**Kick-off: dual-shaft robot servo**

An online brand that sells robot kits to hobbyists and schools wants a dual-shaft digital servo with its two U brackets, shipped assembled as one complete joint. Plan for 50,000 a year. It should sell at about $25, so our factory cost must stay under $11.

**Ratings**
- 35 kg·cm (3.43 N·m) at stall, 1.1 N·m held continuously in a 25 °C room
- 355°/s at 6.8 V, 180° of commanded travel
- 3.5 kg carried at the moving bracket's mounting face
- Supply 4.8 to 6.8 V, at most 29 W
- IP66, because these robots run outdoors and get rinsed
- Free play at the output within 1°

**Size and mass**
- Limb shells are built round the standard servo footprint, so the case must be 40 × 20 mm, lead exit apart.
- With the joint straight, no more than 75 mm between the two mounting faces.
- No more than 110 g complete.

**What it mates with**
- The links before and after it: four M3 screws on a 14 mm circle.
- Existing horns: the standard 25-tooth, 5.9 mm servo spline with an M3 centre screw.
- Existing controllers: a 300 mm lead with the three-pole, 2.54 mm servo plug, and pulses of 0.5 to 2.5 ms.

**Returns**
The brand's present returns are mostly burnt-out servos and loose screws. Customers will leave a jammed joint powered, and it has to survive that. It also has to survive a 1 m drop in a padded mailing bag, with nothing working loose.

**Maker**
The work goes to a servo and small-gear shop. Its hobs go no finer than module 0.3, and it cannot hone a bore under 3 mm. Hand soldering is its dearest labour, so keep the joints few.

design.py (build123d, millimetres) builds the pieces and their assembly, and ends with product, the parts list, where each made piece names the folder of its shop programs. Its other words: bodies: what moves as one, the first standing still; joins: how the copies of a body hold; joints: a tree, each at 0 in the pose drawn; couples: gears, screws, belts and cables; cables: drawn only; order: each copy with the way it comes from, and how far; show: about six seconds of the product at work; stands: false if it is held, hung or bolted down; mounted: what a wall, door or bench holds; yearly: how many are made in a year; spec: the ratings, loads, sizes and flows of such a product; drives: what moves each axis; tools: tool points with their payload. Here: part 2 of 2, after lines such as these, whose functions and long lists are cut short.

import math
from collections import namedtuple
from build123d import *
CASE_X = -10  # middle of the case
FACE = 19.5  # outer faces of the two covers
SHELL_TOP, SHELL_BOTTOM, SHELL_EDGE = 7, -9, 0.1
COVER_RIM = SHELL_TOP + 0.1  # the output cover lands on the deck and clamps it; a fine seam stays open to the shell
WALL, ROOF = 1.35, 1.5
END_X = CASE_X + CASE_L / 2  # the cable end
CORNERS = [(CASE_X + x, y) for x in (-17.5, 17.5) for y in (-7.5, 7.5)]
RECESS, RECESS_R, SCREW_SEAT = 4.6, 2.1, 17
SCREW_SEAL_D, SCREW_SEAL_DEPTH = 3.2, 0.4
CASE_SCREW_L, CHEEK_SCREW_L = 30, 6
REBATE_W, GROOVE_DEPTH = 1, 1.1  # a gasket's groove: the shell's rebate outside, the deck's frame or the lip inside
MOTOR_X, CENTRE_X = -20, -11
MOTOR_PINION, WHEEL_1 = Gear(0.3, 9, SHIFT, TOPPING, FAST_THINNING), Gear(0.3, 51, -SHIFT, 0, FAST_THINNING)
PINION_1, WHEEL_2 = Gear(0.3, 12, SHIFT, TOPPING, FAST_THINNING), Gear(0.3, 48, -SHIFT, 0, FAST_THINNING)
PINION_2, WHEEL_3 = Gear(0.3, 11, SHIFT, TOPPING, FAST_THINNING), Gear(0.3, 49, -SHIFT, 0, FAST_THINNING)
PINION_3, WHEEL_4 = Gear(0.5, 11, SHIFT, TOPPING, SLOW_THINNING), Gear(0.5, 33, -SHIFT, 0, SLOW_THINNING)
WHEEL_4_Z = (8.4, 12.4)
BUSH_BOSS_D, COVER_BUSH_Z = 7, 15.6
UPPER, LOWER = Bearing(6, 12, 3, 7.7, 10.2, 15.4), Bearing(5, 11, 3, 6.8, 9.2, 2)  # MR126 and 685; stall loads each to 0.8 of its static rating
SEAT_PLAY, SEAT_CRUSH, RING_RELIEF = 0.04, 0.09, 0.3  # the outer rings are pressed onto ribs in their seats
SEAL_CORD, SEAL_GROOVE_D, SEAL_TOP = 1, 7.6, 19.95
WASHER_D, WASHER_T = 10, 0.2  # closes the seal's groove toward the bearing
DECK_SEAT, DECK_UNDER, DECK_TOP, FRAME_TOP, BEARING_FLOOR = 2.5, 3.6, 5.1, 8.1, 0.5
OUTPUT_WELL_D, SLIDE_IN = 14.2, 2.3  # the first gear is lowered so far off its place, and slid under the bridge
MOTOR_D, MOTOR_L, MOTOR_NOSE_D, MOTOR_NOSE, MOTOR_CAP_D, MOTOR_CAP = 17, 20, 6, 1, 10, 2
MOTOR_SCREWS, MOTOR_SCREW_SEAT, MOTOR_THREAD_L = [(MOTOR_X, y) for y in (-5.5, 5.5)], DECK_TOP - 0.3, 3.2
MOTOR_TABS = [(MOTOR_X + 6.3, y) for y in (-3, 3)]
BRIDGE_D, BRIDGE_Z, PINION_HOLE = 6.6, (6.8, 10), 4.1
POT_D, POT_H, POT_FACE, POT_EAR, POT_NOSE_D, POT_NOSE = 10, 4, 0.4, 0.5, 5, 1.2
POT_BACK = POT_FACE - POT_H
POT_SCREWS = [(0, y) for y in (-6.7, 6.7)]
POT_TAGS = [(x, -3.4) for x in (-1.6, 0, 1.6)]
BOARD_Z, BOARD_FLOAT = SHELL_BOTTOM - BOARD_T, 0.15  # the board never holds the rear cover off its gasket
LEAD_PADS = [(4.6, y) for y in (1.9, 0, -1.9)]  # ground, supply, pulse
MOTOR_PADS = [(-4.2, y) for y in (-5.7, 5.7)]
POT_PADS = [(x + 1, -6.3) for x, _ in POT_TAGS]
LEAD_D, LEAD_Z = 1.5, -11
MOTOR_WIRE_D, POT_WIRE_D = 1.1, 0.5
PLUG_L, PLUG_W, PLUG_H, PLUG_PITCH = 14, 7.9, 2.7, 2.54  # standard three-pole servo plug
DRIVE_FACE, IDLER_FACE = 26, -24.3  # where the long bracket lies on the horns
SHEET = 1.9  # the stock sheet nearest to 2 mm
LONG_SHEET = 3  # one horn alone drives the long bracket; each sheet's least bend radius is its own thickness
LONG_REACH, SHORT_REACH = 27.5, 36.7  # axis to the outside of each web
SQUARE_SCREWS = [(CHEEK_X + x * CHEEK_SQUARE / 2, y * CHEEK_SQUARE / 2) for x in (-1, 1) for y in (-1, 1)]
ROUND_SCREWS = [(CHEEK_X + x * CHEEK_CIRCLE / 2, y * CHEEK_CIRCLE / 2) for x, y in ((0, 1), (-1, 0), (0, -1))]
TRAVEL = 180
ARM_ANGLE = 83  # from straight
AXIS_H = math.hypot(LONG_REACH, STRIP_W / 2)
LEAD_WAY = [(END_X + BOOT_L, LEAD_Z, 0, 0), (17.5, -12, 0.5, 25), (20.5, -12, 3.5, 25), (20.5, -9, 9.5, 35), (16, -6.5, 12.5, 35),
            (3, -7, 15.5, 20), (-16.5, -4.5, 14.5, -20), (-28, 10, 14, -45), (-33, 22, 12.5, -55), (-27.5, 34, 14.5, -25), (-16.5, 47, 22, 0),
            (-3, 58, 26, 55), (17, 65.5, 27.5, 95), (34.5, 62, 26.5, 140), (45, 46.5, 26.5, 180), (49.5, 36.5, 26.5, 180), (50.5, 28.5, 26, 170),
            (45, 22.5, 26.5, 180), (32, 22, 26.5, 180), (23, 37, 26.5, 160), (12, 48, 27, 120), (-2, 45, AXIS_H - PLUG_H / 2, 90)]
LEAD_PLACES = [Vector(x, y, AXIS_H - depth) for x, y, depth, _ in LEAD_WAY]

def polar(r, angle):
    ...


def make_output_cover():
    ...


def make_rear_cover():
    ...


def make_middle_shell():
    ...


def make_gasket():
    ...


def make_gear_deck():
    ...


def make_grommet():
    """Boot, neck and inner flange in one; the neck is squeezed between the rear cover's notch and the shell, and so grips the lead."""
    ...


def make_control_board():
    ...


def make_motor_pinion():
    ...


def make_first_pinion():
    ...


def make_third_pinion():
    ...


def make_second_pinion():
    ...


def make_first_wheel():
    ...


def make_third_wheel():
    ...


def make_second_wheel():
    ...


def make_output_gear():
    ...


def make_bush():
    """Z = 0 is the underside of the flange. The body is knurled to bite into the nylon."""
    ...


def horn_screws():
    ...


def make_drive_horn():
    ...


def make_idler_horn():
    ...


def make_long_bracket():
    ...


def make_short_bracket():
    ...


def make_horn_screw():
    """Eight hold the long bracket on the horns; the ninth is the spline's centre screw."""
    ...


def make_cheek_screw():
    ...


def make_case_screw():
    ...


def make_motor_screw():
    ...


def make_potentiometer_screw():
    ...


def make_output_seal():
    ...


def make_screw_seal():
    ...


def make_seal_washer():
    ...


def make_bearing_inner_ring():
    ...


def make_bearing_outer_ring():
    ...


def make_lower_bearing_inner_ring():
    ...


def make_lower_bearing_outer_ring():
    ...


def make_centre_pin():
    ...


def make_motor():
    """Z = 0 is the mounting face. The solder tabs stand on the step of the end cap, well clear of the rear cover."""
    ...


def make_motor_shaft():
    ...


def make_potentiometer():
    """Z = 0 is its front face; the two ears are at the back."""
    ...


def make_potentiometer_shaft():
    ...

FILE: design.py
def make_plug():  # keyed by two bevels
    """X = 0 is the end that the lead enters."""
    with BuildPart() as plug:
        Box(PLUG_L, PLUG_W, PLUG_H, align=(Align.MIN, Align.CENTER, Align.CENTER))
        chamfer(plug.edges().filter_by(Axis.X).group_by(Axis.Z)[-1], 0.7)
        for y in (-PLUG_PITCH, 0, PLUG_PITCH):
            with Locations((PLUG_L, y, 0)):
                Box(12, 0.9, 0.9, mode=Mode.SUBTRACT)  # socket
            with Locations((8, y, -PLUG_H / 2)):
                Box(4, 1.4, 0.8, mode=Mode.SUBTRACT)  # window of the contact's latch
    return plug.part


# ---------------------------------------------------------------- assembly
SERVO = Pos(0, 0, AXIS_H) * Rot(-90, 0, 0)


def at(x=0, y=0, z=0, turn=0, flip=False):
    return SERVO * Pos(x, y, z) * Rot(0, 0, turn) * Rot(180 * flip, 0, 0)


def on_arm(x=0, y=0, z=0, flip=False):
    return at(turn=ARM_ANGLE) * Pos(x, y, z) * Rot(180 * flip, 0, 0)


def point(x, y, z):
    return [round(v, 3) for v in at(x, y, z).position]


def meshed(turn, wheel, its_pinion, toward):
    """How a pinion stands whose wheel stands at turn; toward is the way from the wheel to the pinion."""
    return toward + 180 + (180 - (turn - toward) * wheel.teeth) / its_pinion.teeth


TURN_3 = meshed(ARM_ANGLE, WHEEL_4, PINION_3, 180)
TURN_2 = meshed(TURN_3, WHEEL_3, PINION_2, 180)
TURN_1 = meshed(TURN_2, WHEEL_2, PINION_1, 0)
TURN_MOTOR = meshed(TURN_1, WHEEL_1, MOTOR_PINION, 180)

if __name__ == "__main__":
    bush, gasket, screw_seal = make_bush(), make_gasket(), make_screw_seal()
    horn_screw, cheek_screw, case_screw = make_horn_screw(), make_cheek_screw(), make_case_screw()
    motor_screw, potentiometer_screw = make_motor_screw(), make_potentiometer_screw()
    assembly = Compound(children=[
        at() * make_middle_shell(),  # Middle shell-1
        at() * make_output_cover(),  # Output cover-1
        at() * make_rear_cover(),  # Rear cover-1
        at() * make_gear_deck(),  # Gear deck-1
        at(CASE_X, 0, COVER_RIM - GROOVE_DEPTH) * gasket,  # Gasket-1
        at(CASE_X, 0, SHELL_BOTTOM + GROOVE_DEPTH, flip=True) * gasket,  # Gasket-2
        at() * make_grommet(),  # Grommet-1
        at(z=BOARD_Z) * make_control_board(),  # Control board-1
        *[at(x, y, SCREW_SEAT) * case_screw for x, y in CORNERS],  # Case screw
        *[at(x, y, SCREW_SEAT - SCREW_SEAL_DEPTH / 2) * screw_seal for x, y in CORNERS],  # Screw seal
        at(MOTOR_X, 0, DECK_SEAT) * make_motor(),  # Motor-1
        at(MOTOR_X, 0, DECK_SEAT) * make_motor_shaft(),  # Motor shaft-1
        *[at(x, y, MOTOR_SCREW_SEAT) * motor_screw for x, y in MOTOR_SCREWS],  # Motor screw
        at(z=POT_FACE) * make_potentiometer(),  # Potentiometer-1
        on_arm(z=POT_FACE) * make_potentiometer_shaft(),  # Potentiometer shaft-1
        *[at(x, y, POT_BACK, flip=True) * potentiometer_screw for x, y in POT_SCREWS],  # Potentiometer screw
        at(CENTRE_X, 0, DECK_TOP) * bush,  # Bush-1
        at(CENTRE_X, 0, COVER_BUSH_Z, flip=True) * bush,  # Bush-2
        at(MOTOR_X, 0, COVER_BUSH_Z, flip=True) * bush,  # Bush-3
        at(MOTOR_X, 0, BRIDGE_Z[1]) * bush,  # Bush-4
        at(CENTRE_X, 0, DECK_SEAT) * make_centre_pin(),  # Centre pin-1
        at(MOTOR_X, turn=TURN_MOTOR) * make_motor_pinion(),  # Motor pinion-1
        at(CENTRE_X, turn=TURN_1) * make_first_wheel(),  # First wheel-1
        at(CENTRE_X, turn=TURN_1) * make_first_pinion(),  # First pinion-1
        at(MOTOR_X, turn=TURN_2) * make_second_wheel(),  # Second wheel-1
        at(MOTOR_X, turn=TURN_2) * make_second_pinion(),  # Second pinion-1
        at(CENTRE_X, turn=TURN_3) * make_third_wheel(),  # Third wheel-1
        at(CENTRE_X, turn=TURN_3) * make_third_pinion(),  # Third pinion-1
        on_arm() * make_output_gear(),  # Output gear-1
        at(z=LOWER.z) * make_lower_bearing_inner_ring(),  # Lower bearing inner ring-1
        at(z=LOWER.z) * make_lower_bearing_outer_ring(),  # Lower bearing outer ring-1
        at(z=UPPER.z) * make_bearing_inner_ring(),  # Bearing inner ring-1
        at(z=UPPER.z) * make_bearing_outer_ring(),  # Bearing outer ring-1
        at(z=UPPER.z + UPPER.width + RING_RELIEF - WASHER_T) * make_seal_washer(),  # Seal washer-1
        at(z=SEAL_TOP - SEAL_CORD / 2) * make_output_seal(),  # Output seal-1
        at() * make_short_bracket(),  # Short bracket-1
        *[at(x, y, -FACE - SHEET, flip=True) * cheek_screw for x, y in SQUARE_SCREWS],  # Cheek screw
        *[at(x, y, FACE + SHEET) * cheek_screw for x, y in ROUND_SCREWS],  # Cheek screw
        on_arm(z=DRIVE_FACE) * make_drive_horn(),  # Drive horn-1
        on_arm(z=IDLER_FACE, flip=True) * make_idler_horn(),  # Idler horn-1
        on_arm() * make_long_bracket(),  # Long bracket-1
        *[on_arm(x, y, DRIVE_FACE + LONG_SHEET) * horn_screw for x, y in horn_screws()],  # Horn screw
        *[on_arm(x, y, IDLER_FACE - LONG_SHEET, flip=True) * horn_screw for x, y in horn_screws()],  # Horn screw
        on_arm(z=DRIVE_FACE) * horn_screw,  # Horn screw-9
        Pos(LEAD_PLACES[-1]) * Rot(0, 0, 180) * make_plug(),  # Plug-1
    ])


def copies(name, *numbers):
    return [f"{name}-{n}" for n in numbers]


def made(name, material, finish, **more):
    return {name: {"folder": name.lower().replace(" ", "_"), "material": material, "finish": finish, **more}}


def thread(male, d, pitch, start, end):
    return {"male": male, "d": d, "pitch": pitch, "from": list(start), "to": list(end)}


def small_head_screw(name, d, pitch, length, grams):
    return {"bought": name, "material": "steel", "finish": "nickel", "grams": grams, "threads": [thread(True, d, pitch, (0, 0, 0), (0, 0, -length))]}


def hinge(name, x, **more):
    return {"name": name, "type": "hinge", "on": "case", "moves": name, "at": point(x, 0, WHEEL_4_Z[0]), "axis": [0, 1, 0], **more}


def mesh(follows, drive, its_pinion, wheel, between):
    return {"follows": follows, "drive": drive, "ratio": -wheel.teeth / its_pinion.teeth, "between": between}


def put(what, way, travel):
    return {"put": [what] if isinstance(what, str) else what, "from": way, "travel": travel}


def group(name, first, *steps):
    return {"group": name, "steps": [{"put": [first]}, *steps]}


def cable(d, colour, *stations):
    return {"d": d, "finish": f"{colour} plastic", "through": [["case", [round(v, 3) for v in place], [round(v, 3) for v in way]] for place, way in stations]}


def lead_core(side, colour):
    """One core of the ribbon, from its pad through the grommet to its contact in the plug; side is -1, 0 or 1."""
    runs = [Vector(1, 0, 0), *[(b - a).normalized() for a, b in zip(LEAD_PLACES, LEAD_PLACES[1:])], Vector(-1, 0, 0)]
    ways = [runs[0], *[(a + b).normalized() for a, b in zip(runs[1:-2], runs[2:-1])], runs[-1]]
    pitches = [LEAD_D] * (len(LEAD_WAY) - 1) + [PLUG_PITCH]
    places = []
    for place, way, pitch, (*_, lean) in zip(LEAD_PLACES, ways, pitches, LEAD_WAY):
        across = Vector(0, 0, 1).rotate(Axis.X, -lean)
        places.append(place + (across - way * across.dot(way)).normalized() * side * pitch)
    core = Edge.make_spline(places, tangents=[runs[0], runs[-1]], scale=False)
    pad = point(*LEAD_PADS[side + 1], BOARD_Z - LEAD_D / 2)
    lip = point(END_X - WALL - 0.5, -side * LEAD_D, LEAD_Z)
    return cable(LEAD_D, colour, (pad, runs[0]), (lip, runs[0]), *[(core @ (k / 70), core % (k / 70)) for k in range(71)], (places[-1] + runs[-1] * 4, runs[-1]))


def motor_wire(tab, pad, colour):
    z, bend = DECK_SEAT - MOTOR_L + MOTOR_CAP - 0.7, 3.8
    run = (Vector(pad) - Vector(tab)).normalized()
    knee, way = Vector(pad) - run * bend, (run.X, 0, -run.Y)
    return cable(MOTOR_WIRE_D, colour, (point(*tab, z), way), (point(knee.X, knee.Y, z), way),
                 (point(*pad, z + bend), FROM_OUTPUT), (point(*pad, BOARD_Z), FROM_OUTPUT))


def potentiometer_wire(tag, pad, colour):
    """It lies folded over the board, so that the board can be drawn 15 mm out of the shell."""
    bend, fold, down, up = 1.6, 3, (0, 0, -1), (0, 0, 1)
    low = SHELL_BOTTOM + bend
    x, high = tag[0], low + 2 * bend
    return cable(POT_WIRE_D, colour, (point(*tag, high), down), (point(x, fold, high), down), (point(x, fold + bend, low + bend), FROM_REAR),
                 (point(x, fold, low), up), (point(pad[0], pad[1] + bend, low), up), (point(*pad, SHELL_BOTTOM), FROM_REAR))


GEAR_STEEL = "case-hardening steel 16MnCr5"
MOTOR = "coreless DC motor 17 x 20, 6.8 V, 18000 rpm, stall 4.7 A and 17 mN m"
POTENTIOMETER = "servo potentiometer 5k linear, 10 mm, endless, 330 degrees, slit D shaft"
UPPER_BEARING, LOWER_BEARING = "ball bearing MR126 open, 6 x 12 x 3", "ball bearing 685 open, 5 x 11 x 3"
FROM_OUTPUT, FROM_REAR = [0, 1, 0], [0, -1, 0]

product = {
    "name": "Dual-shaft robot servo, 35 kg cm, with U brackets",
    "yearly": 50000,
    "pieces": {
        **made("Middle shell", "aluminium 6063-T6", "#a3164f anodised aluminium"),
        **made("Output cover", "PA6-GF30", "black plastic"),
        **made("Rear cover", "PA6-GF30", "black plastic"),
        **made("Gear deck", "PA6-GF30", "black plastic"),
        **made("Gasket", "rubber NBR", "black rubber"),
        **made("Grommet", "rubber NBR", "black rubber"),
        **made("Control board", "FR4", "green plastic"),
        **made("Bush", "brass C360", "brass"),
        **made("Motor pinion", "brass C360", "brass"),
        **made("First wheel", GEAR_STEEL, "steel"),
        **made("First pinion", GEAR_STEEL, "steel"),
        **made("Second wheel", GEAR_STEEL, "steel"),
        **made("Second pinion", GEAR_STEEL, "steel"),
        **made("Third wheel", GEAR_STEEL, "steel"),
        **made("Third pinion", GEAR_STEEL, "steel"),
        **made("Output gear", GEAR_STEEL, "brass"),  # plated
        **made("Short bracket", "aluminium 5052-H32", "aluminium"),
        **made("Long bracket", "aluminium 5052-H32", "aluminium"),
        **made("Drive horn", "aluminium 6061-T6", "aluminium"),
        **made("Idler horn", "aluminium 6061-T6", "aluminium"),
        "Motor": {"bought": MOTOR, "material": "steel", "finish": "nickel", "grams": 19.5,
                  "threads": [thread(False, 1.6, 0.35, (x - MOTOR_X, y, 0), (x - MOTOR_X, y, -MOTOR_THREAD_L)) for x, y in MOTOR_SCREWS]},
        "Motor shaft": {"bought": MOTOR, "material": "stainless steel", "finish": "steel", "grams": 0.2},
        "Potentiometer": {"bought": POTENTIOMETER, "material": "PBT", "finish": "dark green plastic", "grams": 0.9},
        "Potentiometer shaft": {"bought": POTENTIOMETER, "material": "brass", "finish": "brass", "grams": 0.5},
        "Bearing inner ring": {"bought": UPPER_BEARING, "material": "bearing steel", "finish": "steel", "grams": 0.4},
        "Bearing outer ring": {"bought": UPPER_BEARING, "material": "bearing steel", "finish": "steel", "grams": 0.9},
        "Lower bearing inner ring": {"bought": LOWER_BEARING, "material": "bearing steel", "finish": "steel", "grams": 0.4},
        "Lower bearing outer ring": {"bought": LOWER_BEARING, "material": "bearing steel", "finish": "steel", "grams": 0.8},
        "Centre pin": {"bought": "needle roller NRB 2 x 15.8 G2, ISO 3096", "material": "bearing steel, hardened, 60 HRC", "finish": "ground steel", "grams": 0.4},
        "Seal washer": {"bought": "shim washer 6.2 x 10 x 0.2", "material": "stainless steel", "finish": "steel", "grams": 0.08},
        "Output seal": {"bought": "ORING 6x1", "material": "rubber NBR"},
        "Screw seal": {"bought": "ORING 2x0.5", "material": "rubber NBR"},
        "Case screw": {**small_head_screw("pan head screw for plastics PB2 x 30, blunt, cross recess", 2, -0.8, CASE_SCREW_L, 0.8), "finish": "blackened steel"},
        "Motor screw": {"bought": "ISO7045 M1.6x5"},  # fitted with a drop of thread locker, which isn't drawn
        "Potentiometer screw": {"bought": "TAPPING 1.6x4.5"},
        "Horn screw": small_head_screw("pan head screw PM3 x 6, cross recess, small head, locking patch", 3, 0.5, 6, 0.5),
        "Cheek screw": small_head_screw("pan head screw for plastics PB2 x 6, blunt, cross recess", 2, -0.8, CHEEK_SCREW_L, 0.2),
        "Plug": {"bought": "servo plug JR, 3 poles at 2.54 mm, crimped on 300 mm of 22 AWG ribbon", "material": "PBT", "finish": "black plastic", "grams": 0.5},
    },
    "bodies": {
        "case": ["Middle shell-1"],
        "J1": ["Output gear-1", "Bearing inner ring-1", "Lower bearing inner ring-1", "Potentiometer shaft-1", "Drive horn-1", "Idler horn-1",
               "Long bracket-1", *copies("Horn screw", *range(1, 10))],
        "third gear": ["Third wheel-1", "Third pinion-1"],
        "second gear": ["Second wheel-1", "Second pinion-1"],
        "first gear": ["First wheel-1", "First pinion-1"],
        "rotor": ["Motor shaft-1", "Motor pinion-1"],
    },
    "joins": [
        ["Motor pinion-1", "Motor shaft-1", "press"],
        ["First pinion-1", "First wheel-1", "press"],
        ["Second pinion-1", "Second wheel-1", "press"],
        ["Third pinion-1", "Third wheel-1", "press"],
        ["Bush-1", "Gear deck-1", "press"],
        ["Bush-2", "Output cover-1", "press"],
        ["Bush-3", "Output cover-1", "press"],
        ["Bush-4", "Gear deck-1", "press"],
        ["Lower bearing outer ring-1", "Gear deck-1", "press"],
        ["Bearing outer ring-1", "Output cover-1", "press"],
    ],
    "joints": [
        hinge("J1", 0, range=[-TRAVEL / 2 - ARM_ANGLE, TRAVEL / 2 - ARM_ANGLE]),  # the controller's range; nothing inside stops the output, and the long bracket meets the case at 136 degrees
        hinge("third gear", CENTRE_X), hinge("second gear", MOTOR_X), hinge("first gear", CENTRE_X), hinge("rotor", MOTOR_X),
    ],
    "couples": [
        mesh("third gear", "J1", PINION_3, WHEEL_4, ["Third pinion-1", "Output gear-1"]),
        mesh("second gear", "third gear", PINION_2, WHEEL_3, ["Second pinion-1", "Third wheel-1"]),
        mesh("first gear", "second gear", PINION_1, WHEEL_2, ["First pinion-1", "Second wheel-1"]),
        mesh("rotor", "first gear", MOTOR_PINION, WHEEL_1, ["Motor pinion-1", "First wheel-1"]),
    ],
    # At the board's limit of 4.2 A the motor gives 15.1 mN m. Greased, teeth and plain bearings pass 0.78 at a friction of 0.1 and 0.75 at 0.12:
    #   15.1 mN m x 303 x 0.75 = 3.43 N m at stall; 18000 rpm / 303 = 356 degrees a second
    "drives": [{"joint": "J1", "by": ["Motor-1", "Motor shaft-1"], "rated": 1.1, "peak": 3.43, "speed": 355, "brake": False}],
    "tools": [{"on": "Long bracket-1", "at": point(*polar(LONG_REACH, math.radians(ARM_ANGLE)), (DRIVE_FACE + IDLER_FACE) / 2), "payload_kg": 3.5}],
    # Supply: 4.8 to 6.8 V, 4.2 A at stall, from the robot's battery through the plug and the red and brown cores to J1 of the board.
    #   There is no stop input and no holding brake: the robot's stop button cuts this supply.
    #   A load then falls, slowed by the motor and the train's friction, and by the bridge only while the falling motor feeds the board.
    # 3.3 V, 5 mA: from the regulator U2, for the controller U1, the potentiometer and the thermistor.
    # Command: pulses of 0.5 to 2.5 ms on the orange core, to U1 pin 13.
    #   U1's program (position loop, dead time, current limit, cut-back to 1.3 A after 2 s of stall, derating above 70 C) is left out
    # Motor: the bridge Q1 to Q4 (15 A), by the red and black wires from M1; its current is read at the shunt R6 (U1 pin 8),
    #   and its temperature by the thermistor RT1 (U1 pin 1).
    # Potentiometer: three wires to RV1; its wiper goes to U1 pin 20.
    "cables": [
        *[lead_core(side, colour) for side, colour in zip((-1, 0, 1), ("#4a2c2a", "#e0262d", "#f59a23"))],
        *[motor_wire(*wire) for wire in zip(MOTOR_TABS, MOTOR_PADS, ("black", "red"))],
        *[potentiometer_wire(*wire) for wire in zip(POT_TAGS, POT_PADS, ("red", "yellow", "black"))],
    ],
    "stands": False,
    "mounted": ["Short bracket-1"],  # bolted by its web to the robot's link before it
    "order": [
        {"put": ["Middle shell-1"]},
        {"group": "motor", "steps": [{"put": ["Motor-1", "Motor shaft-1"]}, put("Motor pinion-1", FROM_OUTPUT, 5)]},
        group("deck", "Gear deck-1", put(copies("Bush", 1, 4), FROM_OUTPUT, 8),
              put(["Lower bearing inner ring-1", "Lower bearing outer ring-1"], FROM_OUTPUT, 9),
              put("@motor", FROM_REAR, 12), put(copies("Motor screw", 1, 2), FROM_OUTPUT, 12)),
        put("@deck", FROM_OUTPUT, 26),
        group("first gear", "First wheel-1", put("First pinion-1", FROM_OUTPUT, 5)),
        {"put": ["@first gear"], "path": [[SLIDE_IN, 0, 0], [0, 10, 0]]},
        put("Centre pin-1", FROM_OUTPUT, 12),
        group("second gear", "Second wheel-1", put("Second pinion-1", FROM_OUTPUT, 6)),
        put("@second gear", FROM_OUTPUT, 15),
        put("Output gear-1", FROM_OUTPUT, 18),
        group("third gear", "Third wheel-1", put("Third pinion-1", FROM_REAR, 5)),
        put("@third gear", FROM_OUTPUT, 20),  # teeth, pin, journals and seal get lithium grease with MoS2 here; it isn't drawn
        put("Gasket-1", FROM_OUTPUT, 22),
        group("output cover", "Output cover-1", put(copies("Bush", 2, 3), FROM_REAR, 14), put("Output seal-1", FROM_REAR, 15),
              put("Seal washer-1", FROM_REAR, 14), put(["Bearing inner ring-1", "Bearing outer ring-1"], FROM_REAR, 14)),
        put("@output cover", FROM_OUTPUT, 22),
        put(["Potentiometer-1", "Potentiometer shaft-1"], FROM_REAR, 28),
        put(copies("Potentiometer screw", 1, 2), FROM_REAR, 22),
        group("rear cover", "Rear cover-1", put("Control board-1", FROM_OUTPUT, 12), put("Grommet-1", FROM_OUTPUT, 10), put("Gasket-2", FROM_OUTPUT, 6)),
        put("@rear cover", FROM_REAR, 15),
        put("Plug-1", [0, 0, 1], 10),  # plug and grommet come on the lead, which is soldered to the board before that goes in
        put(copies("Screw seal", 1, 2, 3, 4), FROM_OUTPUT, 10),
        put(copies("Case screw", 1, 2, 3, 4), FROM_OUTPUT, 42),
        put("Short bracket-1", [-1, 0, 0], 25),
        put(copies("Cheek screw", 1, 2, 3, 4), FROM_REAR, 12),
        put(copies("Cheek screw", 5, 6, 7), FROM_OUTPUT, 12),
        put("Drive horn-1", FROM_OUTPUT, 8),
        put("Idler horn-1", FROM_REAR, 8),
        put("Long bracket-1", [math.cos(math.radians(ARM_ANGLE)), 0, -math.sin(math.radians(ARM_ANGLE))], 30),
        put(copies("Horn screw", 1, 2, 3, 4), FROM_OUTPUT, 8),
        put(copies("Horn screw", 5, 6, 7, 8), FROM_REAR, 8),
        put("Horn screw-9", FROM_OUTPUT, 10),
    ],
    "show": [{"move": {"J1": -ARM_ANGLE}, "seconds": 1.2}, {"move": {"J1": -TRAVEL / 2 - ARM_ANGLE}, "seconds": 1.2},
             {"move": {"J1": -ARM_ANGLE - 45}, "seconds": 0.8}, {"move": {"J1": -ARM_ANGLE + 45}, "seconds": 1.2},
             {"move": {"J1": TRAVEL / 2 - ARM_ANGLE}, "seconds": 0.8}, {"move": {"J1": 0}, "seconds": 0.6}],
    "spec": {"grams": 98, "volts": 6.8, "watts": 29, "ip": 66, "loads": [{"joint": "J1", "newton_metres": 3.43}],
             "mates": [["Short bracket-1", "PCD 14"], ["Long bracket-1", "PCD 14"]]},
}
